**Background**

A rental firm leases cube-storage grids to retailers. Bins stand in stacks, with a lattice of rails on top. The firm needs a grid storage bin robot that runs on the rails, takes a bin out of a stack from above, carries it away and sets it down. Rented robots work two eight-hour shifts a day and get knocked by careless crews. The maker builds special machines in small series, 500 of these a year.

**Goals**

- Carry 30 kg of goods in a 5 kg bin.
- Reach bins on a floor 6.3 m below the rails.
- Travel at 3.5 m/s along both sides of a cell, and change direction within 1 s.
- Raise and lower a full bin at 1.4 m/s.
- Work eight hours at a mean draw of 100 W, then be ready again within a minute.
- Stop from full speed within 5 m. A raised bin must stay up without power.
- Let one person recover a bin stranded at depth when the robot's drive has failed.
- Let treads and knocked corners be changed with hand tools.

**Constraints**

- Cells repeat every 705 x 505 mm. Each rail has two tracks side by side. A robot's tracks lie 686 mm apart for travel along the short side and 487.5 mm apart for travel along the long side.
- Robots must pass each other in neighbouring 705 mm rows. Along the 505 mm pitch a robot may cover about one and a half cells, 750 mm.
- Bins are 649 x 449 mm outside and 220, 330 or 425 mm high. Their long rims have slots over a ledge 14 mm below the top.
- Height at most 950 mm; mass without a bin at most 110 kg.
- Supply 48 V, to suit the site's chargers.
- Indoors, 5 to 40 °C, with cardboard dust.
- No closed metal moulds for pieces longer than half a metre.

## Design

## What the grid leaves for machinery

At the brief's limits the moving mass is 110 + 35 = 145 kg. The hoist lifts 35 kg plus a gripping frame of about 7 kg, or 410 N. A 425 mm bin carried 40 mm above the rails puts its rim at 465 mm. From there to the rim of a 220 mm bin on the floor is 465 + 6,300 - 220 = 6,545 mm. The long-side wheels raise the body 15 mm, which makes it 6,560 mm; 6,550 mm of travel would miss the bin by 10 mm there, so I take 6,565 mm.

| Choice | Taken | Rejected, and why |
|---|---|---|
| Place of the bin | Inside the body, with a narrow bay beside it | Hung beside the body: covers two cells, 1,010 mm against 750 |
| Lifting member | Steel bands 0.15 mm thick | 1.5 mm polymer belts: 7.25 m on an 80 mm core makes a 142 mm coil, against 88 |
| Change of direction | One crank moves four wheels | A spindle at each corner: four drives to keep in step |
| Energy | Exchangeable pack | Fixed pack: 0.8 kWh in a minute is 48 kW, or 1,000 A at 48 V |

The body is 642 mm along the short pitch and 701 mm across the wheel faces.

## Eight driven wheels, 26 mm beside the bin

Only 26 mm lies between the bin and the outer face of a wheel. No motor fits behind a wheel there, but the bay is about 127 mm deep. Four wheels therefore have 120 mm drum motors that reach into the bay, each rated 4 N m. The other four have flat motors inside the wheel, each rated 1.2 N m. All are direct drive, so there are no belts to replace.

Four wheels drive at a time. Their peak is 2 x 12 + 2 x 3.5 = 31 N m. Braking 145 kg at 2 m/s² needs 290 N x 0.07 m = 20 N m. The robot cannot tip at that rate: on the 404 mm wheelbase the mass centre would have to lie 202 x 9.81 / 2 = 990 mm up.

The price is uneven thrust in long-side travel, where the large motors are all on one track. At peak the two sides differ by 17 / 0.07 = 243 N. That turning moment puts up to about 150 N on the wheel flanks. The treads therefore lie 1 mm back from the wheel faces, so that metal meets the track.

## Changing direction with one crank

The long-side wheels sit on two plates that slide 30 mm on 10 mm rods. They start 15 mm above the rails and finish by lifting the body 15 mm. A 20 mm crank drives an 80 mm arm on a cross shaft, and 60 mm arms push both plates.

For 145 kg the crank needs 1,420 N x 60/80 x 0.02 m = 21 N m at mid stroke. The gearmotor gives 30. Its 190 degrees take 0.63 s at 300 degrees/s. At each end the crank rests on a dowel about 5 degrees past dead centre, so the load holds it there without power.

The rear guides float 0.5 mm each way, which takes up error in the rod spacing.

## Four bands that must agree

Each band is 15 x 0.15 mm. It carries 103 N, or 46 MPa, and bending round the 80 mm core adds 193,000 x 0.15 / 80 = 360 MPa. Doubling the thickness would double that larger part. The bands also carry 27 V and data to the gripper, so spools and anchors are acetal.

At the full coil the shaft needs 410 N x 0.044 m = 18 N m. The motor and 8:1 gearbox give 21. The 6 N m brake holds 48 N m at the shaft.

Over 24.75 turns, 0.01 mm of core diameter makes 0.8 mm of band, and 0.001 mm of band thickness makes 2.3 mm. Cores are sorted into sets within 0.02 mm and bands are bought in matched sets. Both must be replaced as sets. Within these limits two bands can still differ by 1.6 + 2.3 = 3.9 mm at full depth, while an empty frame stretches each by only about 0.3 mm. One may then fall slack and its switch stop the hoist, so closer matching or a later switching point has to be worked out before release.

Each anchor floats 3 mm over a slack switch, and the hoist pays out only with all four closed. Its sprung seat stands still up to about 150 N, then yields 22 mm. I estimate that this keeps a brake snatch to 2 kN over four bands.

Four hooks drop through the rim slots and swing under the ledge. Worm gears hold them shut.

## Pieces for 500 robots a year

| Pieces | Material | Process and what it asks |
|---|---|---|
| Upper frame | A356 | Sand cast, milled; draft, open underside |
| Posts, battery rails, guide blocks | 6063 | Extruded; constant section |
| Beams, lifting plates | 6061, 6 mm | Laser cut, seats bored |
| Panels, sill | DC01, 1.5 mm | Cut or punched, bent |
| Gripper tray, drive plate, console | 5052 | Laser cut, bent |
| Wheels, motor housings and covers | 6061 | Turned |
| Treads | TPU | Moulded on grooved, primed rims |
| Levers and links | S355 | Laser cut, reamed |
| Cross shafts | C45 | Turned, ground |
| Spools, anchors, seats | Acetal | Turned or sawn |
| Wheel covers, bumpers | ABS | Injection moulded; longest 406 mm |
| Battery case | PC-ABS V0 | Injection moulded |
| Lid | ABS | Vacuum formed over one raised tool |

Motors, gearboxes, brake, bearings, bands, slip ring, sensors, cells and switchgear are bought.

## Power, leads and stopping

The pack holds 48 V x 22 Ah = 1,056 Wh. It slides in on flared rails and a sprung bolt locks it. An 18 F capacitor module gives 9 x (48² - 43²) = 4.1 kJ, which is 41 s at 100 W. A spent pack leaves it less, so whether it bridges a pack change is to be tested.

Five two-channel drive boards stand in the bay, close to the large motors. Leads to the flat motors run in slots in their plates, because the rims pass 1.5 mm away. Service loops reach the moving plates, and a split rubber entry grips every lead between deck and bay.

On a stop command all drives ramp down under power. The hoist brake closes after its ramp, and 2.5 s after the command the drive and brake supplies drop out.

## Building and reaching it again

Beams and lifting plates are built up with their wheels, then joined by posts and rods. Hoist, idler and lift hang under the casting before it goes in from above. The gripper follows from below, then switchgear, panels, lid and battery.

A wheel comes off with its moulded tread after one M6 screw and its cap. A bumper has two M5 screws, which also hold the beam, so bumpers are changed one at a time. To recover a bin, one person removes the lid and turns a 10 mm hexagon through a plugged hole in the deck. From full depth this takes 24.75 x 8 = 198 turns at 18/8 + 6 = 8.3 N m, against the closed brake. The brake holds whenever the tool is released.

## Check against the brief

| Target | Verdict |
|---|---|
| 30 kg in a 5 kg bin | Met with the goods near the middle: 18 N m needed, 21 rated. With goods more than about 70 mm off centre a sprung seat starts to yield; to be tested, with stiffer springs if the frame then tilts too far to dock |
| Floor at 6.3 m | Travel met: 20 mm spare on the short-side wheels, and 5 mm on the long-side wheels, which raise the body 15 mm. Not shown for an empty frame, which a slack switch may stop on the way |
| 3.5 m/s travel | Met: 4 m/s |
| Direction change in 1 s | 0.63 s at full speed, which leaves 0.37 s for the ramps; these have still to be worked out from the motor's inertia |
| Hoist at 1.4 m/s | Met: at least 1.57 m/s, even on the bare core |
| Eight hours | 10.5 h at 100 W; the draw is to be tested |
| Ready within a minute | To be tested; I expect 20 s |
| Stop within 5 m | 4² / (2 x 2) = 4 m; to be tested, as the least favoured wheels need a friction of about 0.36 |
| Bin stays up without power | Met: brake holds 48 N m against 18 |
| Recovery by one person | Met: 8.3 N m |
| Hand-tool repairs | Met, by changing the whole wheel with its tread; the inner wheels are reached through the empty bin space |
| Passing in 705 mm rows | 701 mm leaves 4 mm between robots; side play to be tested |
| 750 mm along the short pitch | Met: 642 mm |
| Height 950 mm | Met: 815 mm, or 830 with the body lifted |
| Mass 110 kg | Met as drawn: 98 kg; the missing wheel brakes may add 12 kg at most |
| Dust and temperature | Sealed bearings; to be tested |
| Tracks, bins and 48 V | Met: treads 686 and 487.5 mm apart, at least 3 mm clear round the bin, 48 V pack |
| Mould limit | Met: 406 mm |

Three further weaknesses remain, and I accept only the second. A parked robot has no mechanical wheel brake: level rails keep it in place, and shorted motors only slow it if it is pushed, so 98 kg can roll against someone who works beside it. This need is missed: before release, the wheels for each direction of travel must get a brake that holds without power, and the model still lacks these brakes. Behind the long-side drum motors 65 mm is free, but the short-side ones end 5.5 mm from them. The place of the short-side brakes has still to be worked out, as have the holding torque and what the brakes take of the 100 W. The hoist also depends on matched spares. If the wheel lift jams at mid stroke, its motor's 60 N m peak puts 60 / 0.02 = 3 kN on a shaft rated for 2 kN, and may bed in the square seats of the levers. Nearer a dead centre the same torque presses harder still. This stays open: the drive must limit its torque by crank angle, to 2 kN x 0.02 m = 40 N m at mid stroke and less toward the ends, and the model doesn't have that limit yet.

design.py (build123d, millimetres) builds the pieces and their assembly, and ends with product, the parts list, where each made piece names the folder of its shop programs. Part 1 of 5:

FILE: design.py
"""Grid storage bin robot: eight direct-drive wheels, a wheel lift, a four-band hoist and an exchangeable battery.

x runs along the short side of a grid cell (Y travel), y along its long side (X travel); z = 0 is the rails' running face.
"""
import math
from functools import cache
from typing import NamedTuple

from build123d import *


# ---------------------------------------------------------------- body
WIDTH, LENGTH, HEIGHT = 642, 701, 815
BODY_X, BODY_Y = 318, 338  # half sizes over the posts
SILL_Z, SEAM_Z, TOP_Z = 12, 660, 790
CAVITY_X = 70  # middle of the bin cavity; the motor bay lies on its -x side
PLATE = 6  # beams and lifting plates
PANEL, THIN, SHEET = 1.5, 2, 2.5
EDGE_BREAK = 0.4  # on the plates' outlines, the posts' lips and the panels' vents

POST_WALL, POST_RADIUS, POST_TOP = 4, 5, SEAM_Z - 0.5
POST_SIDE_Y, POST_END_X = 275, 282  # where the flanges end and the panels begin
GROOVE_WIDTH, GROOVE_DEPTH = 2.1, 5
POST_NOTCH_Z, POST_NOTCH_RADIUS = 131, 8.5
POST_SCREW_Y, POST_SCREW_Z = 293, (542, 642)
POST_SLEEVE_D, HANGER_SLEEVE_D, SPRING_SLEEVE, SLEEVE_WALL = 7, 8, 10, 0.75  # ISO 13337 sleeves round the screws locate posts and hangers on the casting
KEYHOLE_Z, KEYHOLE_D, KEYHOLE_SLOT, KEYHOLE_RISE = 420, 13, 7, 16
INSIDE_X, INSIDE_Y = BODY_X - POST_WALL, BODY_Y - POST_WALL
PANEL_X, PANEL_Y = BODY_X - (POST_WALL - PANEL) / 2, BODY_Y - (POST_WALL - PANEL) / 2  # outer faces
END_PANEL_Z, SIDE_PANEL_Z = 146, 170
PANEL_FLANGE, PANEL_SCREW_IN, PANEL_SCREW_PITCH = 28, 20, 220
VENT_D, VENT_COLUMNS, VENT_PITCH, VENT_TOP, VENT_ROWS = 8, (187, 208, 229, 250), 26, 612, 17
PANEL_PLUG_AT, PANEL_PLUG_D, PANEL_PLUG_HOLE = (98, 606), 40, 36
SILL_FLANGE, SILL_FLANGE_Y, SILL_SCREW_X, SILL_SCREW_Y = 32, 262, -295, 40

LID_WALL, LID_SIDE_LEAN, LID_END_LEAN, LID_RADIUS, LID_EDGE = 3, 7, 4, 40, 7
HAND_SLOT, HAND_SLOT_X, HAND_SLOT_Z = (108, 38), 222, 735
MOUTH_WIDTH, MOUTH_TOP, MOUTH_RADIUS = 295, 768, 6
LID_VENT_D, LID_VENT_EDGE, LID_VENT_STEP = 45, 1.5, (60, 58)
LID_VENTS = [(i * LID_VENT_STEP[0], j * LID_VENT_STEP[1]) for i, j in ((-1, -1), (-1, 1), (0, 0), (1, -1), (1, 1), (2, 0))]
WELL_AT, WELL, WELL_DEPTH, WELL_LEAN, WELL_RADIUS, WELL_LEDGE = (99, -208), (302, 136), 15, 15, 14, 12
LID_SCREW_Y, LID_SCREW_Z, LID_SLOT = 295, 732, (7, 22)
LID_BRACKET_WIDTH, LID_BRACKET_FOOT, LID_BRACKET_SCREW_X, LID_BRACKET_PITCH = 40, 24, 298, 24

# ---------------------------------------------------------------- wheels; z runs outward from the plate's wheel side
WHEEL_D, TYRE, WHEEL_IN, WHEEL_OUT = 140, 3, 1.5, 16
AXLE_Z = WHEEL_D / 2
Y_WHEEL_X, X_WHEEL_Y = 245, 202
BEAM_Y = LENGTH / 2 - WHEEL_OUT
OUTER_X = WIDTH / 2 - WHEEL_OUT
INNER_X = 2 * CAVITY_X - WIDTH / 2 - WHEEL_IN
RIM_D = WHEEL_D - 2 * TYRE
TYRE_Z, TYRE_EDGE = (WHEEL_IN + 0.5, WHEEL_OUT - 1), 0.8  # it lies back from the face that the track's flank guides
TYRE_KEY, TYRE_KEY_PITCH = (2.5, 1.2), 6.5  # width and depth of the rim's two grooves, which the tread fills
RIM_BORE, HUB_D, HUB_IN, HUB_OUT, AXLE_D, STUB_D, HUB_NOSE_D = 124, 40, 2, 13, 18, 20, 26
CAP_D, CAP_NOSE_D, CAP_RECESS_D, CAP_PILOT = 31, 24, 32, 1
CLIP_GROOVE_D, CLIP_GROOVE = 33.7, 1.3  # for a spiral ring without lugs, in a DIN 472 groove
AXLE_SEAT_D, AXLE_FLANGE_D, AXLE_FLANGE, AXLE_PCD = 25, 62, 1.5, 52
SLIM_STATOR_D, SLIM_WEB_Z = 113, 6
MOTOR_D, MOTOR_BACK, MOTOR_END, MOTOR_NOTCH = 120, -61, -67, 9
MOTOR_SEAT_D, MOTOR_PCD, MOTOR_WALL_Z, COVER_PCD = 50, 72, -18, 111
FRONT_BEARING_Z, MOTOR_GROOVE_D, MOTOR_GROOVE = (-13.5, -1.5), 44.5, 1.85  # the locating 6004, between a lip and a DIN 472 circlip
STATOR_D, STATOR_Z, ROTOR_D, ROTOR_BORE, SPIGOT_PLAY = 102, (-49, -24), 64, 30, 0.1
COVER_FACE, REAR_BEARING_Z, ENCODER_PCD, LEAD_Z = -58, -63, 58, -53.5
WHEEL_KEY, WHEEL_KEY_Z = (6, 10), 6.6  # DIN 6885 B, width and length
BEARING_GRIP = 0.01  # of a ring that turns under its load: m5 on a journal, N6 in a wheel

BEAM_HALF, BEAM_TOP, BEAM_SHOULDER = INSIDE_X - 1, 150, 130
LEAD_SLOT, LEAD_SLOT_FROM, LEAD_SLOT_TO, LEAD_DROP, LEAD_NOTCH = 7, 34, 108, 15, (18, 30)
COVER_TOP, COVER_DEPTH, COVER_WALL, COVER_HORN, WHEEL_GAP = 134, 13.5, 2.2, 42, 2
COVER_CLIP, COVER_CLIP_TOP, COVER_SCREW_IN = 30, 145, 116
COVER_FILLET, SHUT_OFF = 0.6, 3  # inside corners, small so that the face does not sink over them; the lean of the notches, where the mould's halves shut on each other
BUMPER_X, BUMPER_DEPTH, DRAFT = 290, 13, 1.5
BUMPER_SLEEVE_D, BUMPER_BOSS_D = 8, 12.4  # the screws clamp the frame through steel sleeves
SENSOR, SENSOR_X, SENSOR_Z, SENSOR_PITCH = (40, 22, 8), 75, 18, 28
LEAD_IN, LEAD_IN_CUTTER, BEAM_LEAD_IN = (4, 10), 14, (-158, 290)  # the bevel round the cavity's mouth, and where it runs on a beam
DUCT, DUCT_WALL, DUCT_X, DUCT_IN = (170, 6.2, 28), 0.5, -115, 2.5  # for the leads on the beams; it lies back from the face that guides the bin
SADDLE, SADDLE_FOOT, SADDLE_PITCH, SADDLE_ROOF = (38, 10, 8), 2, 30, 1.5
SADDLE_Z, LOOP_SADDLE, DECK_SADDLE_X, DECK_SADDLE_Y, BAY_SADDLE = (200, 350), (-45, 425), (260, 135, 10, -115, -225), -157, (-262, 45)

BLOCK, BLOCK_Z = (16, 40, 24), (SILL_Z, 110)
BLOCK_FRONT_Z, BLOCK_SIDE_Z, BLOCK_SIDE_Y = 9, 18, 317
FOOT_NOTCH_Z, FOOT_NOTCH_Y = (42, 108), 9  # where the lowest guide runs inside a foot block
ROD_D, ROD_Y, ROD_Z = 10, 298.5, (22, 532)
GUIDE_HEAD, GUIDE_TONGUE, GUIDE_LENGTH, GUIDE_SCREW_Y, GUIDE_PITCH = 15, 8.5, 28, 280, 15
OUTER_ROD_X, INNER_ROD_X = INSIDE_X - BLOCK[0] / 2, INNER_X + GUIDE_HEAD / 2
OUTER_GUIDE_Z, INNER_GUIDE_Z = (75, 171), (171, 455)  # on the plates
BUSH_D, BUSH_BORE = 12, 10.05
FLOAT_SLOT = (10.1, 11.1)  # the rear guides float by 0.5 each way along their plate

# ---------------------------------------------------------------- wheel lift, with the X wheels raised
RAISE = 15
CARRIER_HALF, CARRIER_SHOULDER, DIVIDER_FOOT, DIVIDER_STEP = 287.5, 190, 264, 150
SHAFT_Z, LIFT_ARM, DRIVE_ARM, LINK, CHORD_ANGLE = 585, 60, 80, 110, 25
LEVER, LINK_THICK, LINK_GAP, EYE_D, LEVER_HUB_D, PIN_D = 12, 4, 1, 24, 38, 10
SWING = math.degrees(math.asin(RAISE / LIFT_ARM))
CRANK = DRIVE_ARM * RAISE / LIFT_ARM
CRANK_THICK, CRANK_HUB_D, CRANK_BORE, CRANK_NOSE, CRANK_NOSE_D = 20, 34, 18, 35, 14
OVER_CENTRE, LIFT_TURN = 6, 190  # at either end the load presses the crank on a stop, 5 degrees past its dead centre
CRANK_STOP, CRANK_STOP_R, FLAG_SENSOR_R, FLAG_LATE = (8, 24), 34, 39, 5  # the sensors answer only past the dead centres
CRANK_REST = CHORD_ANGLE + 180 - OVER_CENTRE
LIFT_Y = LIFT_ARM * math.cos(math.radians(SWING))
ARM_ANGLE, DRIVE_ANGLE = 180 - SWING, CHORD_ANGLE - 90 - SWING
ARM_PIN = (0, SHAFT_Z + RAISE)
PLATE_PIN = (0, SHAFT_Z + RAISE - LINK)
DRIVE_PIN = (LIFT_Y + DRIVE_ARM * math.cos(math.radians(DRIVE_ANGLE)), SHAFT_Z + DRIVE_ARM * math.sin(math.radians(DRIVE_ANGLE)))
CRANK_PIN = (DRIVE_PIN[0] + LINK * math.cos(math.radians(CHORD_ANGLE)), DRIVE_PIN[1] + LINK * math.sin(math.radians(CHORD_ANGLE)))
CRANK_AT = (CRANK_PIN[0] - CRANK * math.cos(math.radians(CRANK_REST)), CRANK_PIN[1] - CRANK * math.sin(math.radians(CRANK_REST)))
BELL_X = INNER_X + LINK_THICK + 2 * LINK_GAP
PIN_HEAD, PIN_GROOVE_D, PIN_GROOVE, PIN_LAND = (15, 1.5), 8, 1.1, 1.8  # DIN 6799 8
PIN_PLAY, LEVER_PIN_PLAY = 0.2, 0.8  # under the clip; a lever and its link are both as thick as their plate is rolled
PLATE_PIN_SEAT, PLATE_PIN_GRIP, PLATE_PIN_HEAD_D, PLATE_APEX = 20, 0.06, 26, 20  # pressed into its plate
SHAFT_D, JOURNAL_D, JOURNAL_LENGTH, RELIEF_D, KEY_SEAT_D = 25, 20 + BEARING_GRIP, 14, 19.8, 18
LEVER_SQUARE, SHAFT_SQUARE = 15, 14.97
CRANK_KEY, HOIST_KEY = (6, 18), (6, 50)  # DIN 6885 B and A
PILLOW, PILLOW_PITCH, PILLOW_X, PAD_Z = (70, 16, 28), 50, (-150, 272), 630  # width, thickness, depth under the shaft
BRACKET_X, LIFT_BRACKET_X, BRACKET_THICK = -210, -218, 12
LIFT_PILOT_D, LIFT_PCD, LIFT_BRACKET_HALF = 40, 52, 48
GEAR_PILOT_D, GEAR_PCD, GEAR_CUBE = 50, 68, 80

# ---------------------------------------------------------------- hoist
HOIST_RANGE, HOIST_RATIO = 6565, 8  # down to the lowest bin of a 6.3 m grid, also with the body lifted
BAND_WIDTH, BAND_THICK, BAND_Y = 15, 0.15, 225
FRONT_BAND_X, REAR_BAND_X = 175, 130  # from the middle of the cavity
SPOOL_CORE, SPOOL_D, SPOOL_FLANGE, SPOOL_HUB, COIL_D = 80, 96, 3, (40, 14), 88
SPOOL_MATCH, BAND_MATCH = 0.02, 0.001  # one robot's four cores agree so closely in diameter, and its bands in thickness, so that all stay taut at full depth
HOIST_Y, IDLER_Y = -BAND_Y - COIL_D / 2, BAND_Y - SPOOL_CORE / 2
SPOOL_HALF = (BAND_WIDTH + 1) / 2 + SPOOL_FLANGE
SPOOL_PIN_Z = SPOOL_HALF + SPOOL_HUB[1] / 2
HOIST_MOTOR, HOIST_MOTOR_PCD, BRAKE_LENGTH, BRAKE_PCD, HOIST_ENCODER_PCD = (76, 120), 90, 32, 64, 42
BRAKE_KEY, BRAKE_HUB_D, BRAKE_DISC = (5, 14), 24, (54, 6)  # DIN 6885 A on the motor's rear shaft; diameter and thickness of the friction disc
ENCODER_GAP = 1  # from the shoulder of the hoist motor's shaft to the encoder
FORK_SLOT, FORK_GAP = (6.2, 12), 1.5  # the slip ring rides on the shaft, and its fork straddles a screw's tip, clear of the casting
KEEPER_R, KEEPER_THICK, KEEPER_LUG = (47, 51), 12, 40  # it dips between a spool's flanges, so that slack turns cannot climb them; its plate is sold up to 1.5 thicker
KEEPER_START, KEEPER_ARC, IDLER_KEEPER_ARC = 76, 240, 120
BAND_TURNS, REAR_SPOOL_TURN = 27.25, 90  # on each spool at home; the rear bands leave a quarter turn before the front ones, and their spools are pinned so
WINDING_HEX, WINDING_HOLE_D = (10, 15), 20  # flats and length. With the lid off, a socket through the deck winds a stranded gripper up against the brake, which holds it when let go

# ---------------------------------------------------------------- gripping frame; z = 0 is the face that meets the bin
GRIPPER_Z, TRAY, TRAY_HEIGHT, TRAY_SHEET, TRAY_EAR = 465, (446, 644), 40, 4, 26
TRAY_WINDOW, TRAY_WINDOW_Y, TRAY_SUNK = (180, 85), 240, 0.2  # screw heads lie so far behind the face that meets the bin
GUIDE_PIN_AT, GUIDE_PIN_D, GUIDE_PIN_LENGTH = (213, 313), 16, 85  # in the corners of the bin's rim
DOCK_AT, DOCK_D, DOCK_BORE, DOCK_MOUTH, DOCK_FUNNEL, DOCK_DEPTH = (160, 120), 32, 18, 25, 12, 72  # four more pins stand up into sleeves under the casting
DOCK_BUFFER, DOCK_SQUEEZE = 30, 1
# The hooks drop through 32 x 8 slots in the middle of the bin's long rims, 201.5 to 224.5 from its middle, and spread under a ledge
HOOK_X, HOOK_Z, HOOK_Y, HOOK_THICK, HOOK_SWING = 213, 20, 170, 4, 25
BIN_LEDGE, LATCH_PLAY = 14, 1.5  # the play lets a toe swing in under the ledge of a warped bin
HOOK_HUB_D, HOOK_BLADE, HOOK_TOE, HOOK_TOE_HEIGHT = 20, (-17, -6), 4, 10
HOOK_CATCH = -(HOOK_Z + BIN_LEDGE + LATCH_PLAY)
HOOK_TIP = HOOK_CATCH - HOOK_TOE_HEIGHT
HOOK_SLOT, HOOK_SLOT_IN, HOOK_PLAY = 26, 16, 0.3
HOOK_SHAFT_D, HOOK_SEAT_D, HOOK_FLATS, HOOK_SET_AT = 10, 8, 6.5, 19
HOOK_BEARING, HOOK_BEARING_SCREWS = (45, 20, 30), (-29, -15)  # its screws lie over the bin's rim, and are countersunk
HOOK_MOTOR_SCREWS = ((-34, -7), (-16, 7))
ANCHOR, ANCHOR_PITCH, CLAMP_PITCH, CLAMP_Z, CLAMP, BAND_TAB = (32, 14, 35), 16, 22, 27, (34, 16), 0.5
# Each anchor hangs in a sprung seat. The springs hold 150 N a band without moving, and yield to a snatch
SEAT, SEAT_STROKE, SEAT_HOLE_D, SEAT_POST_PITCH = (78, 32, 12), 22, 8.5, 58
SEAT_POST_D, SEAT_POST_NECK_D, SEAT_POST_HEAD = 8, 14, 3
SEAT_SPRING_D, SEAT_SPRING_WIRE, SEAT_SPRING_COILS, SEAT_SPRING_FREE, SEAT_SPRING_FITTED = 20, 2.5, 9, 63, 54  # 8.2 N/mm
ANCHOR_FLOAT, ANCHOR_SLEEVE_D, SLACK_SENSOR_AT = 3, 8, (0, -9)  # under 3 N on its band, the sensor's plunger pushes the anchor down on the seat
ANCHOR_PLATE, ANCHOR_PLATE_GAP, SLACK_SENSOR_TOP = (30, 28), 1.5, 28
BIN_SWITCH_AT = (60, 307)

# ---------------------------------------------------------------- upper casting
DECK_Z, DECK, DECK_HALF, CAST_DRAFT = 658, 8, (313, 332), 1.1
SKIRT_Z, SKIRT, RIB_Z, RIB, RIB_Y = 626, 7, 636, 6, 120
LEG_Z, LEG_X, LEG_Y, ROD_BOSS_D, BOSS_D = 520, 297, (279, 328), 22, 18
LEG_SEAT_Z, LEG_RELIEF = (530, 648), 0.5  # both screws of a post lie on one face, cut in one set-up
DECK_WINDOWS = [(-40, 225, -10, 100), (-40, 180, 140, 290), (-40, 235, -240, -185)]
FIXTURE_HOLES = [[(x, s * y) for x, y in spots for s in (-1, 1)] for spots in (((-240, 245), (240, 245)), ((-200, 100), (250, 50)))]  # two sets, which bolt the casting down in turn

# ---------------------------------------------------------------- battery and electrics
BATTERY_AT, BATTERY, BATTERY_DEPTHS, CASE_WALL = (92.5, 120, 696), (272, 300), (30, 66), 3
RUNNER_HALF, RUNNER, TOWER_AT, TOWER_D, PLUG_NOTCH = 144, CASE_WALL, (108, 122), 13, (50, 9)
RUNNER_END, RUNNER_RAMP, PACK_FLOAT = 135, 30, 1  # the ramp lifts the bolt as the pack goes in
RUNNER_NOSE, RUNNER_TAPER, RUNNER_CORNER = 1.5, 50, 6
CASE_FILLET, ROOT_FILLET = CASE_WALL / 2, 1  # inside corners of the case; smaller beside a nut or a rail's lip
GRIP, GRIP_SLOT, GRIP_GAP, GRIP_SCREW_X = (150, 56, 13), (100, 30), 6, 62.5
RAIL_Y, RAIL_PITCH, RAIL_BACK, RAIL_FOOT, RAIL_SCREW_X = (-20, 306), 143, 151, 174, 163
RAIL_LIP, RAIL_PLAY, RAIL_FLARE = 5, 0.6, (3, 20)
BOLT_D, BOLT_PITCH, BOLT_STROKE, BOLT_Y = 6, 32, 7, 238  # its release knob is reached through the lid's mouth
SOCKET_Y, SOCKET_BRACKET, SOCKET_PITCH = -58, (90, 60, 32), 66  # width, height, foot
MOUNT_HOLE, MOUNT_D, MOUNT_LIP, MOUNT_SLEEVE_D = 12, 14, 1.5, 6  # the socket floats by 1.5 on two rubber mounts
SOCKET_BRACKET_Y = SOCKET_Y - MOUNT_LIP
BOARD, BOARD_RADIUS, BOARD_PITCH, BOARD_HOLE_D, BOARD_THICK, STANDOFF = (140, 100), 3, (128, 88), 3.2, 1.6, 8
BAY_BOARD_MORE = 40  # the drive and power boards are so much longer toward their -y
DRIVE_PORTS = {"motor A": (-38, -41), "supply": (0, -41), "motor B": (38, -41), "signals A": (-38, -53), "signals B": (38, -53), "bus in": (-46, 42), "bus out": (-22, 42), "sensor": (46, 42)}
MOTOR_PLUG_PEGS, MOTOR_PLUG_PEG_D = (31.46, 1.85), 3  # Mini-Fit Sr., 3 ways: pitch and offset of its board locks
STUD_HEIGHT = 15  # of the power board's plus and minus terminals
POWER_PORTS = {"plus": (37, 38), "minus": (17, 38), "reserve": (-8, 41), "logic": (-28, 40), "controller": (-46, 41), "bus": (60, 22), "brake": (61, 2), "bands": (60, -28), "resistor": (30, -52),
               "crank up": (-61, 18), "crank down": (-61, 2), "switch": (-61, -12), **{f"drive {k + 1}": (44 - 22 * k, -81) for k in range(5)}}
CONTROLLER_PORTS = {"supply": (30, 41), "antenna": (-58, -22), "console": (-36, -41), "safety": (-17, -41), "battery": (0, -41), "home": (13, -41),
                    "contactor": (25, -41), "reserve": (37, -41), "bolt": (49, -41)}
GRIPPER_PORTS = {"bands 1": (-30, -42), "bands 2": (30, -42), "bands 3": (-30, 42), "bands 4": (30, 42), "motor 1": (-60, -20), "motor 2": (60, 20), "switch 1": (-8, -42), "switch 2": (8, 42),
                 **{f"slack {k + 1}": (46 * i, 42 * j) for k, (i, j) in enumerate(((-1, -1), (1, -1), (-1, 1), (1, 1)))}}
BOARD_COVER, BOARD_COVER_FOOT, BOARD_COVER_PITCH = (170, 130, 36), 20, (192, 90)
DRIVE_PLATE_X, DRIVE_PLATE_Y, DRIVE_PLATE_TOP = -214, (-215, 260), 510
DRIVE_NECK, DRIVE_TONGUE, DRIVE_BOSS = 110, 60, (-236, 80)
BOARD_COLUMNS, BOARD_ROWS = (-135, 20, 175), (285, 440)
TIE_SLOT, TIE_PITCH, TIE_Z = (6, 3), 8, (265, 342, 420)  # between the boards, for the ties of the bay's harness
RESISTOR_Z, RESISTOR_PITCH = 565, 150
CONTROLLER_AT, RESERVE_AT, RESERVE_PITCH = (-215, -150), (-218, 165), (90, 220)
CONTACTOR_AT, RESERVE_CONTACTOR_AT, CONTACTOR_PITCH, FUSE_AT, FUSE_PITCH = (-105, -85), (-120, 20), 64, (-5, -95), 64
SAFETY_RELAY_AT, SAFETY_RELAY_PITCH = (208, -80), 112
ENTRY_AT, ENTRY, ENTRY_WINDOW, ENTRY_PITCH = (-269, 1), (36, 80, 17), (24, 46), 64  # every lead between deck and bay is gripped in the rubber of a split entry frame
ENTRY_WAYS = {"plus": (6, -4, -15), "minus": (6, -4, -4), "reserve plus": (4, -4, 7), "reserve minus": (4, -4, 16), "controller": (4, 6, -17), "switch": (2.5, 6, 11), "logic": (3, 6, 2)}  # diameter, x, y
LEAD_D, LEAD_CLIP, LEAD_CLIP_FOOT, LEAD_CLIP_REACH = 6, (11, 12), 1.6, 12  # the battery's leads, and the rubber-lined clips that hold the long one
LEAD_CLIPS = [(0, -70), (-105, -40), (-192, ENTRY_AT[1] + ENTRY_WAYS["minus"][2])]
HOME_SENSOR_AT = (20, -42)  # over the flat top of the gripper's board cover
CONSOLE_X, CONSOLE_Y, CONSOLE_Z, CONSOLE_FOOT, CONSOLE_SCREW_Y = (-62, 256), (-305, -128), 771, 22, (-215, -150)
CONSOLE_WINDOW, CONSOLE_WINDOW_AT, CONSOLE_LIP = (84, 20), (-200, 684), 20
BEACON_FLUTES, BEACON_FLUTE_D, BEACON_FLUTE_DEPTH = 10, 8, 1.5
BEACON_STEM = 25
STOP_AT, BEACON_AT, BUZZER_AT = (45, -200), (203, -200), (143, -205)
BUTTONS_AT = {"Red": [(-5, -212)], "Green": [(45, -243)], "White": [(98, -216), (95, -174), (-14, -176)]}
ANTENNA, ANTENNA_PITCH = (112, 48, 17), 44

X, Y, Z = Vector(1, 0, 0), Vector(0, 1, 0), Vector(0, 0, 1)
BOTH = (-1, 1)
CORNERS = [(i, j) for j in BOTH for i in BOTH]
PITCH = {3: 0.5, 4: 0.7, 5: 0.8, 6: 1.0}
CLEARANCE = {3: 3.4, 4: 4.5, 5: 5.5, 6: 6.6}
CLINCH = {4: (5.4, 7.9, 2), 5: (6.4, 8.7, 2), 6: (8.7, 11, 4)}  # shank, body, height
KEYWAY = {5: (3, 2.3), 6: (3.5, 2.8)}  # DIN 6885: depth in the shaft and in the hub
DRILL_POINT = 0.3  # of the diameter, 118 degrees
BOTTOM = (Align.CENTER, Align.CENTER, Align.MIN)


# ================================================================ features
def tan(degrees):
    return math.tan(math.radians(degrees))


def polar(r, degrees):
    return r * math.cos(math.radians(degrees)), r * math.sin(math.radians(degrees))


def pitch_circle(d, count, first=0, about=(0, 0)):
    return [(about[0] + x, about[1] + y) for x, y in (polar(d / 2, first + 360 * k / count) for k in range(count))]


def pattern(pitch, about=(0, 0)):
    return [(about[0] + i * pitch[0] / 2, about[1] + j * pitch[1] / 2) for i, j in CORNERS]


def facing(at, way, up=Z):
    """A place whose z points along way, with its y upward where that can be."""
    across = Vector(up).cross(Vector(way))
    return Plane(Vector(at), x_dir=across if across.length > 1e-6 else X, z_dir=Vector(way)).location


def block(xs, ys, zs, mode=Mode.ADD):
    with Locations((sum(xs) / 2, sum(ys) / 2, sum(zs) / 2)):
        Box(*(abs(b - a) for a, b in (xs, ys, zs)), mode=mode)


def barrel(d, z0, z1, at=((0, 0),), mode=Mode.ADD, on=Location()):
    with Locations(*(on * Pos(x, y, (z0 + z1) / 2) for x, y in at)):
        Cylinder(d / 2, abs(z1 - z0), mode=mode)


def cone(d0, d1, z0, z1, at=((0, 0),), mode=Mode.ADD):
    with Locations(*((x, y, z0) for x, y in at)):
        Cone(d0 / 2, d1 / 2, z1 - z0, align=BOTTOM, mode=mode)


def chamfered(points):
    """An outline in which each (u, v, c) has become a chamfer of c."""
    out = []
    for k, p in enumerate(points):
        if len(p) == 2:
            out.append(p)
            continue
        for q in (points[k - 1], points[(k + 1) % len(points)]):
            share = p[2] / math.dist(p[:2], q[:2])
            out.append((p[0] + (q[0] - p[0]) * share, p[1] + (q[1] - p[1]) * share))
    return out


def half_section(points):
    """The sketch of a turned piece: (radius, z) or (radius, z, chamfer)."""
    with BuildSketch(Plane.XZ) as sketch:
        Polygon(*chamfered(points), align=None)
    return sketch.sketch


def turned(points):
    with BuildPart() as part:
        revolve(half_section(points), Axis.Z)
    return part.part


def tube(outer, inner, z0, z1):
    return turned([(inner / 2, z0), (outer / 2, z0), (outer / 2, z1), (inner / 2, z1)])


def pad(xs, ys, z0, z1, radius, draft=0, mode=Mode.ADD):
    """A round-cornered block that has these sizes at z0 and narrows by draft toward z1."""
    with BuildSketch(Plane.XY.offset(z0)) as sketch:
        with Locations((sum(xs) / 2, sum(ys) / 2)):
            RectangleRounded(abs(xs[1] - xs[0]), abs(ys[1] - ys[0]), radius)
    less = abs(z1 - z0) * tan(draft)
    with BuildSketch(Plane.XY.offset(z1)) as far:
        with Locations((sum(xs) / 2, sum(ys) / 2)):
            RectangleRounded(abs(xs[1] - xs[0]) - 2 * less, abs(ys[1] - ys[0]) - 2 * less, radius - less)
    if draft:
        loft([sketch.sketch.face(), far.sketch.face()], ruled=True, mode=mode)
    else:
        extrude(sketch.sketch, z1 - z0, dir=Z, mode=mode)


def across(size, less=0.0, about=0.0):
    return about - size / 2 + less, about + size / 2 - less


def flange(a, b, angle, leg, t, on=Plane.XY):
    """Folds a straight leg, inside radius t, from the edge a-b of the sheet that lies left of it. Gives the plane at the leg's tip."""
    start, end = on.from_local_coords(a), on.from_local_coords(b)
    edge = Plane(start, x_dir=end - start, z_dir=on.z_dir)
    width, axis = (end - start).length, Axis(start + on.z_dir * (2 * t if angle > 0 else -t), (start - end) * math.copysign(1, angle))
    root = Face(Wire.make_polygon([start, end, end + on.z_dir * t, start + on.z_dir * t]))
    turn = lambda point: Vertex(*point).rotate(axis, abs(angle)).center()
    turned_edge = Plane(turn(start), x_dir=edge.x_dir, z_dir=turn(start + on.z_dir) - turn(start))
    revolve(root, axis, abs(angle))
    extrude(root.rotate(axis, abs(angle)), leg, dir=-turned_edge.y_dir)
    return Plane(turned_edge.from_local_coords((0, -leg)), x_dir=edge.x_dir, z_dir=turned_edge.z_dir)


class Bore(NamedTuple):
    """A hole. kind: plain, tap, ream, or bore (with a flat floor); sink: a countersink's diameter; counterbore: diameter and depth."""
    at: tuple
    along: tuple
    d: float
    depth: float
    kind: str = "plain"
    through: bool = True
    sink: float = 0
    counterbore: tuple = ()
    fine: float = 0

    @property
    def pitch(self):
        return self.fine or PITCH[self.d]

    @property
    def core(self):
        if self.kind == "tap":
            return round(self.d - self.pitch, 1)
        return self.d if self.kind == "plain" else round(self.d - (0.2 if self.d <= 13 else 0.5), 1)

    @property
    def core_depth(self):
        return self.depth + (3 * self.pitch if self.kind == "tap" and not self.through else 0)

    def solid(self):
        r = self.d / 2
        mouth = [(r, -0.5)]
        if self.sink:
            mouth = [(self.sink / 2, -0.5), (self.sink / 2, 0), (r, self.sink / 2 - r)]
        if self.counterbore:
            mouth = [(self.counterbore[0] / 2, -0.5), (self.counterbore[0] / 2, self.counterbore[1]), (r, self.counterbore[1])]
        end = [(r, self.depth + 0.5), (0, self.depth + 0.5)]
        if self.kind == "bore":
            end = [(r, self.depth), (0, self.depth)]
        elif not self.through:
            pilot = [(self.core / 2, self.depth), (self.core / 2, self.core_depth)] if self.kind == "tap" else []
            end = [(r, self.depth), *pilot, (0, self.core_depth + DRILL_POINT * self.core)]
        section = Face(Wire.make_polygon([(u, 0, v) for u, v in ((0, -0.5), *mouth, *end)]))
        return Solid.revolve(section, 360, Axis.Z).moved(facing(self.at, self.along))


def bores(points, z, d, depth, along=-Z, **how):
    return [Bore((x, y, z), tuple(along), d, depth, **how) for x, y in points]


def drill(holes):
    add([hole.solid() for hole in holes], mode=Mode.SUBTRACT)


def threads(holes):
    """The tapped holes of a bought unit."""
    return [{"male": False, "d": h.d, "pitch": h.pitch, "from": h.at, "to": Vector(h.at) + Vector(h.along) * h.depth} for h in holes]


def hub_keyway(bore, width, z0, z1, angle=90):
    with Locations(Rot(0, 0, angle)):
        block((0, bore / 2 + KEYWAY[width][1]), across(width), (z0, z1), Mode.SUBTRACT)


def lead_in_plane(edge, along, rise, out):
    """The bevel of a lower edge at this point: rise points up the wall, out toward the bin."""
    return Plane(Vector(edge) + rise * LEAD_IN[1] / 2 - out * LEAD_IN[0] / 2, x_dir=along, z_dir=out * LEAD_IN[1] - rise * LEAD_IN[0])


def lead_in(plane, length):
    with BuildSketch(plane) as stroke:
        SlotCenterToCenter(length, LEAD_IN_CUTTER)
    extrude(stroke.sketch, LEAD_IN[1], dir=plane.z_dir, mode=Mode.SUBTRACT)


def open_seat(key):
    """Width and overall length of the round-ended slot that takes a square-ended key."""
    return key[0], sum(key)


def shaft_keyway(d, width, length, z):
    with BuildSketch(Plane((0, d / 2 - KEYWAY[width][0], z), x_dir=Z, z_dir=Y)) as slot:
        SlotOverall(length, width)
    extrude(slot.sketch, width, mode=Mode.SUBTRACT)


# ================================================================ body
def post_section(hand):
    """The extrusion, about its outer corner; hand 1 is the +x +y corner."""
    lip = (POST_WALL - GROOVE_WIDTH) / 2
    side = [(INSIDE_X, POST_SIDE_Y), (INSIDE_X + lip, POST_SIDE_Y), (INSIDE_X + lip, POST_SIDE_Y + GROOVE_DEPTH), (BODY_X - lip, POST_SIDE_Y + GROOVE_DEPTH), (BODY_X - lip, POST_SIDE_Y), (BODY_X, POST_SIDE_Y)]
    end = [(POST_END_X, BODY_Y), (POST_END_X, BODY_Y - lip), (POST_END_X + GROOVE_DEPTH, BODY_Y - lip), (POST_END_X + GROOVE_DEPTH, INSIDE_Y + lip), (POST_END_X, INSIDE_Y + lip), (POST_END_X, INSIDE_Y)]
    with BuildSketch() as section:
        Polygon(*[(x - BODY_X, hand * (y - BODY_Y)) for x, y in (*side, (BODY_X, BODY_Y), *end, (INSIDE_X, INSIDE_Y))][::hand], align=None)
        for corner, radius in (((0, 0), POST_RADIUS), ((-POST_WALL, -hand * POST_WALL), POST_RADIUS - POST_WALL)):
            fillet(section.vertices().sort_by_distance(corner)[0], radius)
        fillet(section.vertices().group_by(Axis.X)[0] + section.vertices().group_by(Axis.Y)[0 if hand > 0 else -1], EDGE_BREAK)
    return section.sketch


def post_holes(hand):
    spots = [(CLEARANCE[5], BLOCK_SIDE_Y, z + BLOCK_SIDE_Z) for z in BLOCK_Z] + [(POST_SLEEVE_D, POST_SCREW_Y, z) for z in POST_SCREW_Z]
    return [Bore((0, hand * (y - BODY_Y), z), (-1, 0, 0), d, POST_WALL) for d, y, z in spots]


def post_cuts(hand):
    """Seen along x, as (y, z): the notch for the beam and the keyhole for the service trolley."""
    with BuildSketch() as notch:
        with Locations((hand * (20 - POST_WALL), (POST_NOTCH_Z + POST_NOTCH_RADIUS - 20) / 2)):
            RectangleRounded(40, POST_NOTCH_Z + POST_NOTCH_RADIUS + 20, POST_NOTCH_RADIUS)
    with BuildSketch() as keyhole:
        with Locations((hand * (POST_SCREW_Y - BODY_Y), KEYHOLE_Z)):
            Circle(KEYHOLE_D / 2)
            with Locations((0, KEYHOLE_RISE / 2)):
                SlotCenterToCenter(KEYHOLE_RISE, KEYHOLE_SLOT, rotation=90)
    return notch.sketch, keyhole.sketch


def make_post(hand=1):
    """Corner post; its origin lies on the rail under its outer corner."""
    with BuildPart() as post:
        extrude(post_section(hand).moved(Pos(0, 0, SILL_Z)), POST_TOP - SILL_Z, dir=Z)
        notch, keyhole = post_cuts(hand)
        extrude(Plane.YZ * notch, BODY_X - POST_END_X, dir=-X, mode=Mode.SUBTRACT)
        extrude(Plane.YZ * keyhole, POST_WALL, dir=-X, mode=Mode.SUBTRACT)
        drill(post_holes(hand))
    return post.part


def make_mirrored_post():
    return make_post(-1)


BLOCK_FRONT = BEAM_Y - PLATE - ROD_Y
BLOCK_YS = (BLOCK_FRONT - BLOCK[1], BLOCK_FRONT)
FOOT_HEIGHT, FOOT_NOTCH = BLOCK_Z[1] + BLOCK[2] - SILL_Z, [z - SILL_Z for z in FOOT_NOTCH_Z]


def block_threads(z=0):
    """For the beam and the post. The origin is under the guide rod's place; +y points to the beam."""
    return [Bore((0, BLOCK_FRONT, z + BLOCK_FRONT_Z), (0, -1, 0), 5, 14, "tap", False), Bore((BLOCK[0] / 2, BLOCK_SIDE_Y - ROD_Y, z + BLOCK_SIDE_Z), (-1, 0, 0), 5, BLOCK[0], "tap")]


FOOT_HOLES = [Bore((0, 0, FOOT_HEIGHT), (0, 0, -1), ROD_D, FOOT_HEIGHT - FOOT_NOTCH[1], "ream", sink=ROD_D + 1),
              Bore((0, 0, FOOT_NOTCH[0]), (0, 0, -1), ROD_D, FOOT_NOTCH_Z[0] - ROD_Z[0] - 0.3, "ream", False), *(hole for z in BLOCK_Z for hole in block_threads(z - SILL_Z))]
FOOT_LEAD_INS = [(lead_in_plane((s * BLOCK[0] / 2, sum(BLOCK_YS) / 2, 0), Y, Z, s * X), BLOCK[1] + LEAD_IN_CUTTER + 4) for s in BOTH]


def make_corner_block():
    with BuildPart() as part:
        block(across(BLOCK[0]), BLOCK_YS, (0, BLOCK[2]))
        drill(block_threads())
    return part.part


def make_foot_block():
    """Holds a guide rod in two seats that are reamed in line, and leads the bin's corner in."""
    with BuildPart() as part:
        block(across(BLOCK[0]), BLOCK_YS, (0, FOOT_HEIGHT))
        block(across(BLOCK[0]), (BLOCK_YS[0], FOOT_NOTCH_Y), FOOT_NOTCH, Mode.SUBTRACT)
        for bevel in FOOT_LEAD_INS:
            lead_in(*bevel)
        drill(FOOT_HOLES)
    return part.part


def panel(half, flange_half, bottom, vents=()):
    """A side wall: z = 0 is its outside, y the height; the top flange lies on the casting."""
    top = DECK_Z - PANEL
    with BuildPart() as part:
        with BuildSketch():
            with Locations((0, (bottom + top) / 2)):
                Rectangle(2 * half, top - bottom)
            if vents:
                with Locations(*vents):
                    Circle(VENT_D / 2, mode=Mode.SUBTRACT)
                with Locations(PANEL_PLUG_AT):
                    Circle(PANEL_PLUG_HOLE / 2, mode=Mode.SUBTRACT)
        extrude(amount=PANEL)
        if vents:
            cone(VENT_D + 2 * EDGE_BREAK, VENT_D, 0, EDGE_BREAK, vents, Mode.SUBTRACT)
        flange((flange_half, top), (-flange_half, top), 90, PANEL_FLANGE - 2 * PANEL, PANEL)
        drill([Bore((k * PANEL_SCREW_PITCH, DECK_Z + PANEL, PANEL_SCREW_IN), (0, -1, 0), CLEARANCE[4], PANEL) for k in (-1, 0, 1)])
    return part.part


END_PANEL_HALF, SIDE_PANEL_HALF = POST_END_X + GROOVE_DEPTH - 0.5, POST_SIDE_Y + GROOVE_DEPTH - 0.5
END_FLANGE_HALF, SIDE_FLANGE_HALF = POST_END_X - 4, POST_SIDE_Y - 4
VENT_HEADS = [(s * x, VENT_TOP - (k + 1) % 2 * VENT_PITCH / 2) for s in BOTH for k, x in enumerate(VENT_COLUMNS)]


def make_end_panel():
    return panel(END_PANEL_HALF, END_FLANGE_HALF, END_PANEL_Z)


def make_side_panel():
    return panel(SIDE_PANEL_HALF, SIDE_FLANGE_HALF, SIDE_PANEL_Z, [(x, y - k * VENT_PITCH) for x, y in VENT_HEADS for k in range(VENT_ROWS)])


SILL_TOP = SIDE_PANEL_Z - 0.5
SENSOR_HOLES = [(s * SENSOR_PITCH / 2, SENSOR_Z + 6) for s in BOTH]


def make_sill():
    """Closes the bay under its panel; z = 0 is its outside, y the height."""
    low, high, leg, gap = SILL_Z + 2 * PANEL, SILL_TOP - 2 * PANEL, SILL_FLANGE - 2 * PANEL, SENSOR[0] / 2 + 3
    with BuildPart() as part:
        block(across(2 * SIDE_PANEL_HALF), (low, high), (0, PANEL))
        flange((SILL_FLANGE_Y, high), (-SILL_FLANGE_Y, high), 90, leg, PANEL)
        for a, b in ((-SILL_FLANGE_Y, -gap), (gap, SILL_FLANGE_Y)):
            flange((a, low), (b, low), 90, leg, PANEL)
        drill([Bore((s * SILL_SCREW_Y, SILL_TOP, PANEL_X + SILL_SCREW_X), (0, -1, 0), CLINCH[4][0], PANEL) for s in BOTH] + bores(SENSOR_HOLES, PANEL, CLEARANCE[3], PANEL))
    return part.part


def lid_body(inset=0.0, below=0.0, edge=LID_EDGE):
    """The cap as a solid, inset from its outside and drawn on below the seam; z = 0 is the seam."""
    high = TOP_Z - SEAM_Z - inset

    def leaning(half, lean):
        foot = half - inset / math.cos(math.radians(lean))
        return [(-foot - below * tan(lean), -below), (foot + below * tan(lean), -below), (foot - high * tan(lean), high), (high * tan(lean) - foot, high)]

    with BuildPart() as body:
        with BuildSketch(Plane.XZ) as front:
            Polygon(*leaning(BODY_X, LID_SIDE_LEAN), align=None)
            fillet(front.vertices().group_by(Axis.Y)[-1], LID_RADIUS - inset)
        extrude(amount=LENGTH, both=True)
        with BuildSketch(Plane.YZ):
            Polygon(*leaning(BODY_Y, LID_END_LEAN), align=None)
        extrude(amount=WIDTH, both=True, mode=Mode.INTERSECT)
        ends = body.faces().sort_by(Axis.Y)
        fillet([e for end in (ends[0], ends[-1]) for e in end.edges() if e.center().Z > 0], edge - inset)
        grow = inset * tan(45 - WELL_LEAN / 2)
        pad(across(WELL[0], -grow, WELL_AT[0]), across(WELL[1], -grow, WELL_AT[1]), high, high - WELL_DEPTH, WELL_RADIUS + grow, WELL_LEAN, Mode.SUBTRACT)
        floor, top = body.faces().filter_by(Plane.XY).sort_by(Axis.Z)[-2:]
        fillet(top.inner_wires()[0].edges(), edge - inset)
        fillet(body.faces().sort_by_distance(floor.center())[0].edges(), LID_WALL + inset)
    return body.part


def lid_top_openings():
    with BuildSketch() as top:
        with Locations(*LID_VENTS):
            Circle(LID_VENT_D / 2)
        with Locations(WELL_AT):
            RectangleRounded(WELL[0] - 2 * WELL_LEDGE, WELL[1] - 2 * WELL_LEDGE, MOUTH_RADIUS)
    return top.sketch


def lid_end_openings(side):
    """As (x, z) in the front (-1) or the rear (1)."""
    with BuildSketch() as end:
        if side < 0:
            with Locations(*[(s * HAND_SLOT_X, HAND_SLOT_Z - SEAM_Z) for s in BOTH]):
                SlotOverall(*HAND_SLOT)
        else:
            with Locations((BATTERY_AT[0], (MOUTH_TOP - SEAM_Z - 2 * MOUTH_RADIUS) / 2)):
                RectangleRounded(MOUTH_WIDTH, MOUTH_TOP - SEAM_Z + 2 * MOUTH_RADIUS, MOUTH_RADIUS)
    return end.sketch


LID_SCREW_X = BODY_X - (LID_SCREW_Z - SEAM_Z) * tan(LID_SIDE_LEAN)
LID_NORMAL = polar(1, LID_SIDE_LEAN)


def lid_side_slots():
    """As (y, z); the lid hangs on its screws by their upper ends."""
    with BuildSketch() as slots:
        with Locations(*[(s * LID_SCREW_Y, LID_SCREW_Z - SEAM_Z - (LID_SLOT[1] - LID_SLOT[0]) / 2) for s in BOTH]):
            SlotOverall(*LID_SLOT[::-1], rotation=90)
    return slots.sketch


def make_lid():
    high = TOP_Z - SEAM_Z
    with BuildPart() as lid:
        add(lid_body())
        add(lid_body(LID_WALL, 1), mode=Mode.SUBTRACT)
        extrude(lid_top_openings().moved(Pos(0, 0, high)), 2 * WELL_DEPTH, dir=-Z, mode=Mode.SUBTRACT)
        cone(LID_VENT_D, LID_VENT_D + 2 * LID_VENT_EDGE, high - LID_VENT_EDGE, high, LID_VENTS, Mode.SUBTRACT)
        for side in BOTH:
            extrude(Plane.XZ.offset(-side * BODY_Y) * lid_end_openings(side), 20, dir=-side * Y, mode=Mode.SUBTRACT)
            extrude(Plane.YZ.offset(side * BODY_X) * lid_side_slots(), 20, dir=-side * X, mode=Mode.SUBTRACT)
    return lid.part


LID_BRACKET_HEEL = BODY_X - LID_WALL / LID_NORMAL[0] + (SEAM_Z - DECK_Z) * tan(LID_SIDE_LEAN) - 2 * THIN * tan(45 + LID_SIDE_LEAN / 2)
LID_BRACKET_NUT = Vector(LID_SCREW_X - LID_BRACKET_HEEL, 0, LID_SCREW_Z - DECK_Z) - Vector(LID_NORMAL[0], 0, LID_NORMAL[1]) * (LID_WALL + THIN)
LID_BRACKET_HOLES = [(LID_BRACKET_SCREW_X - LID_BRACKET_HEEL, s * LID_BRACKET_PITCH / 2) for s in BOTH]


def make_lid_bracket():
    """Stands on the casting and leans with the lid's side; the origin is where its bend begins."""
    with BuildPart() as part:
        block((-LID_BRACKET_FOOT, 0), across(LID_BRACKET_WIDTH), (0, THIN))
        flange((0, -LID_BRACKET_WIDTH / 2), (0, LID_BRACKET_WIDTH / 2), 90 + LID_SIDE_LEAN, LID_SCREW_Z - DECK_Z + 8, THIN)
        drill([Bore(tuple(LID_BRACKET_NUT), (LID_NORMAL[0], 0, LID_NORMAL[1]), CLINCH[6][0], THIN)] + bores(LID_BRACKET_HOLES, THIN, CLEARANCE[4], THIN))
    return part.part


def wheel_wells(centres, inset, z0, z1):
    r = WHEEL_D / 2 + WHEEL_GAP + inset
    cone(2 * (r + z0 * tan(DRAFT)), 2 * (r + z1 * tan(DRAFT)), z0, z1, [(x, AXLE_Z) for x in centres], Mode.SUBTRACT)

def cover_body(wheel_x, inset=0.0):
    """The cover between two wheels as a solid, inset from its outside; z = 0 lies on the plate."""
    with BuildPart() as body:
        pad(across(2 * (wheel_x - COVER_HORN), inset), (SILL_Z + inset, COVER_TOP - inset), 0, COVER_DEPTH - inset, 4 - inset, DRAFT)
        pad(across(COVER_CLIP, inset), (COVER_TOP - 10, COVER_CLIP_TOP - inset), 0, COVER_DEPTH - inset, 4 - inset, DRAFT)
        wheel_wells((-wheel_x, wheel_x), inset, -1, COVER_DEPTH)
        if inset:
            fillet(body.edges().group_by(Axis.Z)[-1], COVER_FILLET)
    return body.part


def cover_screws(wheel_x):
    return [(s * (wheel_x - COVER_SCREW_IN), AXLE_Z) for s in BOTH]


def cover_notches():
    with BuildPart() as notches:
        pad(across(SENSOR[0] + 3, about=SENSOR_X), (SILL_Z - 5, SILL_Z + 7), 0, SENSOR[2] + 0.5, 1, SHUT_OFF)  # the track sensor looks out
        pad(across(LEAD_NOTCH[0] + 2), (COVER_CLIP_TOP - 7, COVER_CLIP_TOP + 5), 0, 8, 1, SHUT_OFF)  # the leads leave
    return notches.part


def make_y_cover(wheel_x=Y_WHEEL_X):
    inner = COVER_DEPTH - COVER_WALL
    with BuildPart() as cover:
        add(cover_body(wheel_x))
        add(cover_body(wheel_x, COVER_WALL), mode=Mode.SUBTRACT)
        cone(8.2, 8.2 + 2 * inner * tan(DRAFT), 0, inner, cover_screws(wheel_x))
        fillet(cover.edges(Select.LAST).group_by(Axis.Z)[-1], COVER_FILLET)
        cone(CLEARANCE[4] + 0.4, CLEARANCE[4], 0, COVER_DEPTH, cover_screws(wheel_x), Mode.SUBTRACT)
        add(cover_notches(), mode=Mode.SUBTRACT)
    return cover.part


def make_x_cover():
    return make_y_cover(X_WHEEL_Y)


BEAM_SCREW_Z = [z + BLOCK_FRONT_Z for z in BLOCK_Z]
BUMPER_SCREWS = [(OUTER_ROD_X, z) for z in BEAM_SCREW_Z]


def bumper_body(inset=0.0):
    with BuildPart() as body:
        pad((BUMPER_X + inset, WIDTH / 2 - inset), across(2 * (BEAM_SHOULDER - AXLE_Z), inset, AXLE_Z), 0, BUMPER_DEPTH - inset, 4 - inset, DRAFT)
        wheel_wells((Y_WHEEL_X,), inset, -1, BUMPER_DEPTH)
        if inset:
            cone(BUMPER_BOSS_D, BUMPER_BOSS_D + 2 * BUMPER_DEPTH * tan(DRAFT), 0, BUMPER_DEPTH, BUMPER_SCREWS, Mode.SUBTRACT)
            pad((BUMPER_X - 5, WIDTH / 2 + 5), across(38, about=AXLE_Z), BUMPER_DEPTH, 0, 1, DRAFT, Mode.SUBTRACT)
            pad((BUMPER_X - 5, BUMPER_X + 5.5), across(130, about=AXLE_Z), BUMPER_DEPTH, 0, 1, DRAFT, Mode.SUBTRACT)
    return body.part


def make_bumper():
    """Guards the corner beside a Y wheel; it shares the beam's coordinates."""
    with BuildPart() as bumper:
        add(bumper_body())
        add(bumper_body(COVER_WALL), mode=Mode.SUBTRACT)
        cone(BUMPER_SLEEVE_D + 0.6, BUMPER_SLEEVE_D + 0.2, 0, BUMPER_DEPTH, BUMPER_SCREWS, Mode.SUBTRACT)
    return bumper.part


# ================================================================ wheels and their motors
def wheel_section(hub_in, recess_d, *bore):
    return [(HUB_D / 2, hub_in, 0.5), (HUB_D / 2, HUB_OUT), (RIM_BORE / 2, HUB_OUT), (RIM_BORE / 2, WHEEL_IN, 0.5), (RIM_D / 2, WHEEL_IN, 0.5), (RIM_D / 2, WHEEL_OUT, 0.5), (recess_d / 2, WHEEL_OUT, 0.5), *bore]


SLIM_BEARING_Z, SLIM_SEAT_D, SLIM_LIP_D, HUB_NOSE_Z = HUB_OUT - 10, CAP_RECESS_D - BEARING_GRIP, 28, FRONT_BEARING_Z[1]
DRIVE_WHEEL = wheel_section(WHEEL_IN, CAP_RECESS_D, (CAP_RECESS_D / 2, HUB_OUT), (AXLE_D / 2, HUB_OUT), (AXLE_D / 2, HUB_NOSE_Z, 0.3), (HUB_NOSE_D / 2, HUB_NOSE_Z, 0.3), (HUB_NOSE_D / 2, WHEEL_IN))
SLIM_WHEEL = wheel_section(HUB_IN, SLIM_SEAT_D, (SLIM_SEAT_D / 2, SLIM_BEARING_Z), (SLIM_LIP_D / 2, SLIM_BEARING_Z), (SLIM_LIP_D / 2, HUB_IN))
TYRE_SECTION = [(RIM_D / 2, TYRE_Z[0]), (WHEEL_D / 2, TYRE_Z[0], TYRE_EDGE), (WHEEL_D / 2, TYRE_Z[1], TYRE_EDGE), (RIM_D / 2, TYRE_Z[1])]
TYRE_KEY_D, TYRE_KEYS = RIM_D - 2 * TYRE_KEY[1], [across(TYRE_KEY[0], about=z) for z in across(TYRE_KEY_PITCH, about=sum(TYRE_Z) / 2)]
CAP_FOOT, CAP_PILOT_D = HUB_OUT - CAP_PILOT, AXLE_D - 0.1
HUB_CAP = [(0, CAP_FOOT), (CAP_PILOT_D / 2, CAP_FOOT), (CAP_PILOT_D / 2, HUB_OUT), (CAP_NOSE_D / 2, HUB_OUT), (CAP_NOSE_D / 2, HUB_OUT + 1.8), (CAP_D / 2, HUB_OUT + 1.8), (CAP_D / 2, WHEEL_OUT, 0.3), (0, WHEEL_OUT)]
HUB_CAP_HOLE = Bore((0, 0, WHEEL_OUT), (0, 0, -1), CLEARANCE[6], WHEEL_OUT - CAP_FOOT, sink=13.5)
AXLE_END = CAP_FOOT - 0.2
AXLE_HOLE = Bore((0, 0, AXLE_END), (0, 0, -1), 6, 10, "tap", False)
STUB_AXLE = [(0, 0.5 - PLATE), (AXLE_SEAT_D / 2, 0.5 - PLATE, 0.5), (AXLE_SEAT_D / 2, 0), (AXLE_FLANGE_D / 2, 0), (AXLE_FLANGE_D / 2, AXLE_FLANGE, 0.3), (CAP_NOSE_D / 2, AXLE_FLANGE),
             (CAP_NOSE_D / 2, SLIM_BEARING_Z), (STUB_D / 2, SLIM_BEARING_Z), (STUB_D / 2, AXLE_END, 0.5), (0, AXLE_END)]
STATOR_SCREWS, MOTOR_SCREWS, COVER_SCREWS = pitch_circle(AXLE_PCD, 3, 90), pitch_circle(MOTOR_PCD, 4, 45), pitch_circle(COVER_PCD, 6)
ENCODER_SCREWS = pitch_circle(ENCODER_PCD, 2)
STUB_AXLE_HOLES = bores(STATOR_SCREWS, AXLE_FLANGE, CLEARANCE[4], AXLE_FLANGE)
MOTOR_SPIGOT_D, COVER_SPIGOT_D = MOTOR_SEAT_D - SPIGOT_PLAY, STATOR_D - SPIGOT_PLAY
MOTOR_HOUSING = [(18, 0), (MOTOR_SPIGOT_D / 2, 0, 0.5), (MOTOR_SPIGOT_D / 2, -PLATE), (MOTOR_D / 2, -PLATE, 1), (MOTOR_D / 2, MOTOR_BACK, 0.5), (STATOR_D / 2, MOTOR_BACK, 0.5),
                 (STATOR_D / 2, STATOR_Z[1]), (STATOR_D / 2 - 2.5, STATOR_Z[1]), (STATOR_D / 2 - 2.5, MOTOR_WALL_Z), (21, MOTOR_WALL_Z, 0.5), (21, FRONT_BEARING_Z[1]), (18, FRONT_BEARING_Z[1])]
MOTOR_HOUSING_HOLES = [*bores(MOTOR_SCREWS, -PLATE, 5, -PLATE - MOTOR_WALL_Z, kind="tap"), *bores(COVER_SCREWS, MOTOR_BACK, 4, 11.5, Z, kind="tap", through=False)]
MOTOR_NOTCH_Z = (MOTOR_BACK, LEAD_Z + MOTOR_NOTCH / 2)  # open to the back, so that the stator goes in with its plugs on
MOTOR_COVER = [(9, MOTOR_END), (MOTOR_D / 2, MOTOR_END, 1), (MOTOR_D / 2, MOTOR_BACK), (COVER_SPIGOT_D / 2, MOTOR_BACK), (COVER_SPIGOT_D / 2, COVER_FACE, 0.5), (18, COVER_FACE),
               (18, REAR_BEARING_Z + 8), (14, REAR_BEARING_Z + 8, 0.5), (14, REAR_BEARING_Z - 1), (9, REAR_BEARING_Z - 1)]
MOTOR_COVER_HOLES = [*bores(COVER_SCREWS, MOTOR_END, CLEARANCE[4], MOTOR_BACK - MOTOR_END, Z), *bores(ENCODER_SCREWS, COVER_FACE, 3, 5.5, kind="tap", through=False)]
REAR_JOURNAL_D = 12 + BEARING_GRIP
JOURNAL_END = HUB_NOSE_Z - 0.2  # the hub screw clamps the wheel's nose on the bearing's inner ring
MOTOR_SHAFT = [(0, AXLE_END), (AXLE_D / 2 - 0.01, AXLE_END, 0.5), (AXLE_D / 2 - 0.01, JOURNAL_END), (JOURNAL_D / 2, JOURNAL_END, 0.5), (JOURNAL_D / 2, FRONT_BEARING_Z[0]), (HUB_NOSE_D / 2, FRONT_BEARING_Z[0]),
               (HUB_NOSE_D / 2, STATOR_Z[1] + 3), (17, STATOR_Z[1] + 3, 0.5), (17, STATOR_Z[1]),
               (ROTOR_BORE / 2, STATOR_Z[1]), (ROTOR_BORE / 2, STATOR_Z[0] - 4, 0.5), (8, STATOR_Z[0] - 4), (8, REAR_BEARING_Z + 8), (REAR_JOURNAL_D / 2, REAR_BEARING_Z + 8), (REAR_JOURNAL_D / 2, REAR_BEARING_Z, 0.5), (0, REAR_BEARING_Z)]


def tyre_keys(mode):
    add([tube(WHEEL_D - TYRE, TYRE_KEY_D, *zs) for zs in TYRE_KEYS], mode=mode)


def make_drive_wheel():
    with BuildPart() as wheel:
        revolve(half_section(DRIVE_WHEEL), Axis.Z)
        tyre_keys(Mode.SUBTRACT)
        hub_keyway(AXLE_D, WHEEL_KEY[0], HUB_NOSE_Z, HUB_OUT)
    return wheel.part


def make_slim_wheel():
    with BuildPart() as wheel:
        revolve(half_section(SLIM_WHEEL), Axis.Z)
        tyre_keys(Mode.SUBTRACT)
        barrel(CLIP_GROOVE_D, HUB_OUT, HUB_OUT + CLIP_GROOVE, mode=Mode.SUBTRACT)
    return wheel.part


def make_tyre():
    """Moulded on the knurled and primed rim of its wheel."""
    with BuildPart() as tyre:
        revolve(half_section(TYRE_SECTION), Axis.Z)
        tyre_keys(Mode.ADD)
    return tyre.part


def make_hub_cap():
    with BuildPart() as cap:
        revolve(half_section(HUB_CAP), Axis.Z)
        drill([HUB_CAP_HOLE])
    return cap.part


def make_stub_axle():
    with BuildPart() as axle:
        revolve(half_section(STUB_AXLE), Axis.Z)
        drill([AXLE_HOLE, *STUB_AXLE_HOLES])
    return axle.part


def make_motor_housing():
    with BuildPart() as housing:
        revolve(half_section(MOTOR_HOUSING), Axis.Z)
        barrel(MOTOR_GROOVE_D, FRONT_BEARING_Z[0] - MOTOR_GROOVE, FRONT_BEARING_Z[0], mode=Mode.SUBTRACT)
        block(across(MOTOR_NOTCH), (0, MOTOR_D), MOTOR_NOTCH_Z, Mode.SUBTRACT)
        drill(MOTOR_HOUSING_HOLES)
    return housing.part


def make_motor_cover():
    with BuildPart() as cover:
        revolve(half_section(MOTOR_COVER), Axis.Z)
        drill(MOTOR_COVER_HOLES)
    return cover.part


def make_motor_shaft():
    with BuildPart() as shaft:
        revolve(half_section(MOTOR_SHAFT), Axis.Z)
        shaft_keyway(AXLE_D, *open_seat(WHEEL_KEY), WHEEL_KEY_Z)
        drill([AXLE_HOLE])
    return shaft.part


# ================================================================ beams and lifting plates; y is the height, z = 0 the wheel side
def slim_wheel_place(x):
    """Sketches the axle's seat and the slot that leads its cable under the cover."""
    inward = -math.copysign(1, x)
    with Locations((x, AXLE_Z)):
        Circle(AXLE_SEAT_D / 2, mode=Mode.SUBTRACT)
        with Locations((inward * (LEAD_SLOT_FROM + LEAD_SLOT_TO) / 2, -LEAD_DROP)):
            SlotOverall(LEAD_SLOT_TO - LEAD_SLOT_FROM, LEAD_SLOT, mode=Mode.SUBTRACT)


def drive_wheel_place(x):
    with Locations((x, AXLE_Z)):
        Circle(MOTOR_SEAT_D / 2, mode=Mode.SUBTRACT)
        with Locations(*MOTOR_SCREWS):
            Circle(CLEARANCE[5] / 2, mode=Mode.SUBTRACT)


def cover_and_stator_holes(wheel_x, slim):
    return [*bores(cover_screws(wheel_x) + [(at + x, AXLE_Z + y) for at in slim for x, y in STATOR_SCREWS], 0, 4, PLATE, kind="tap"),
            *bores([(SENSOR_X + x, y) for x, y in SENSOR_HOLES], 0, 3, PLATE, kind="tap")]
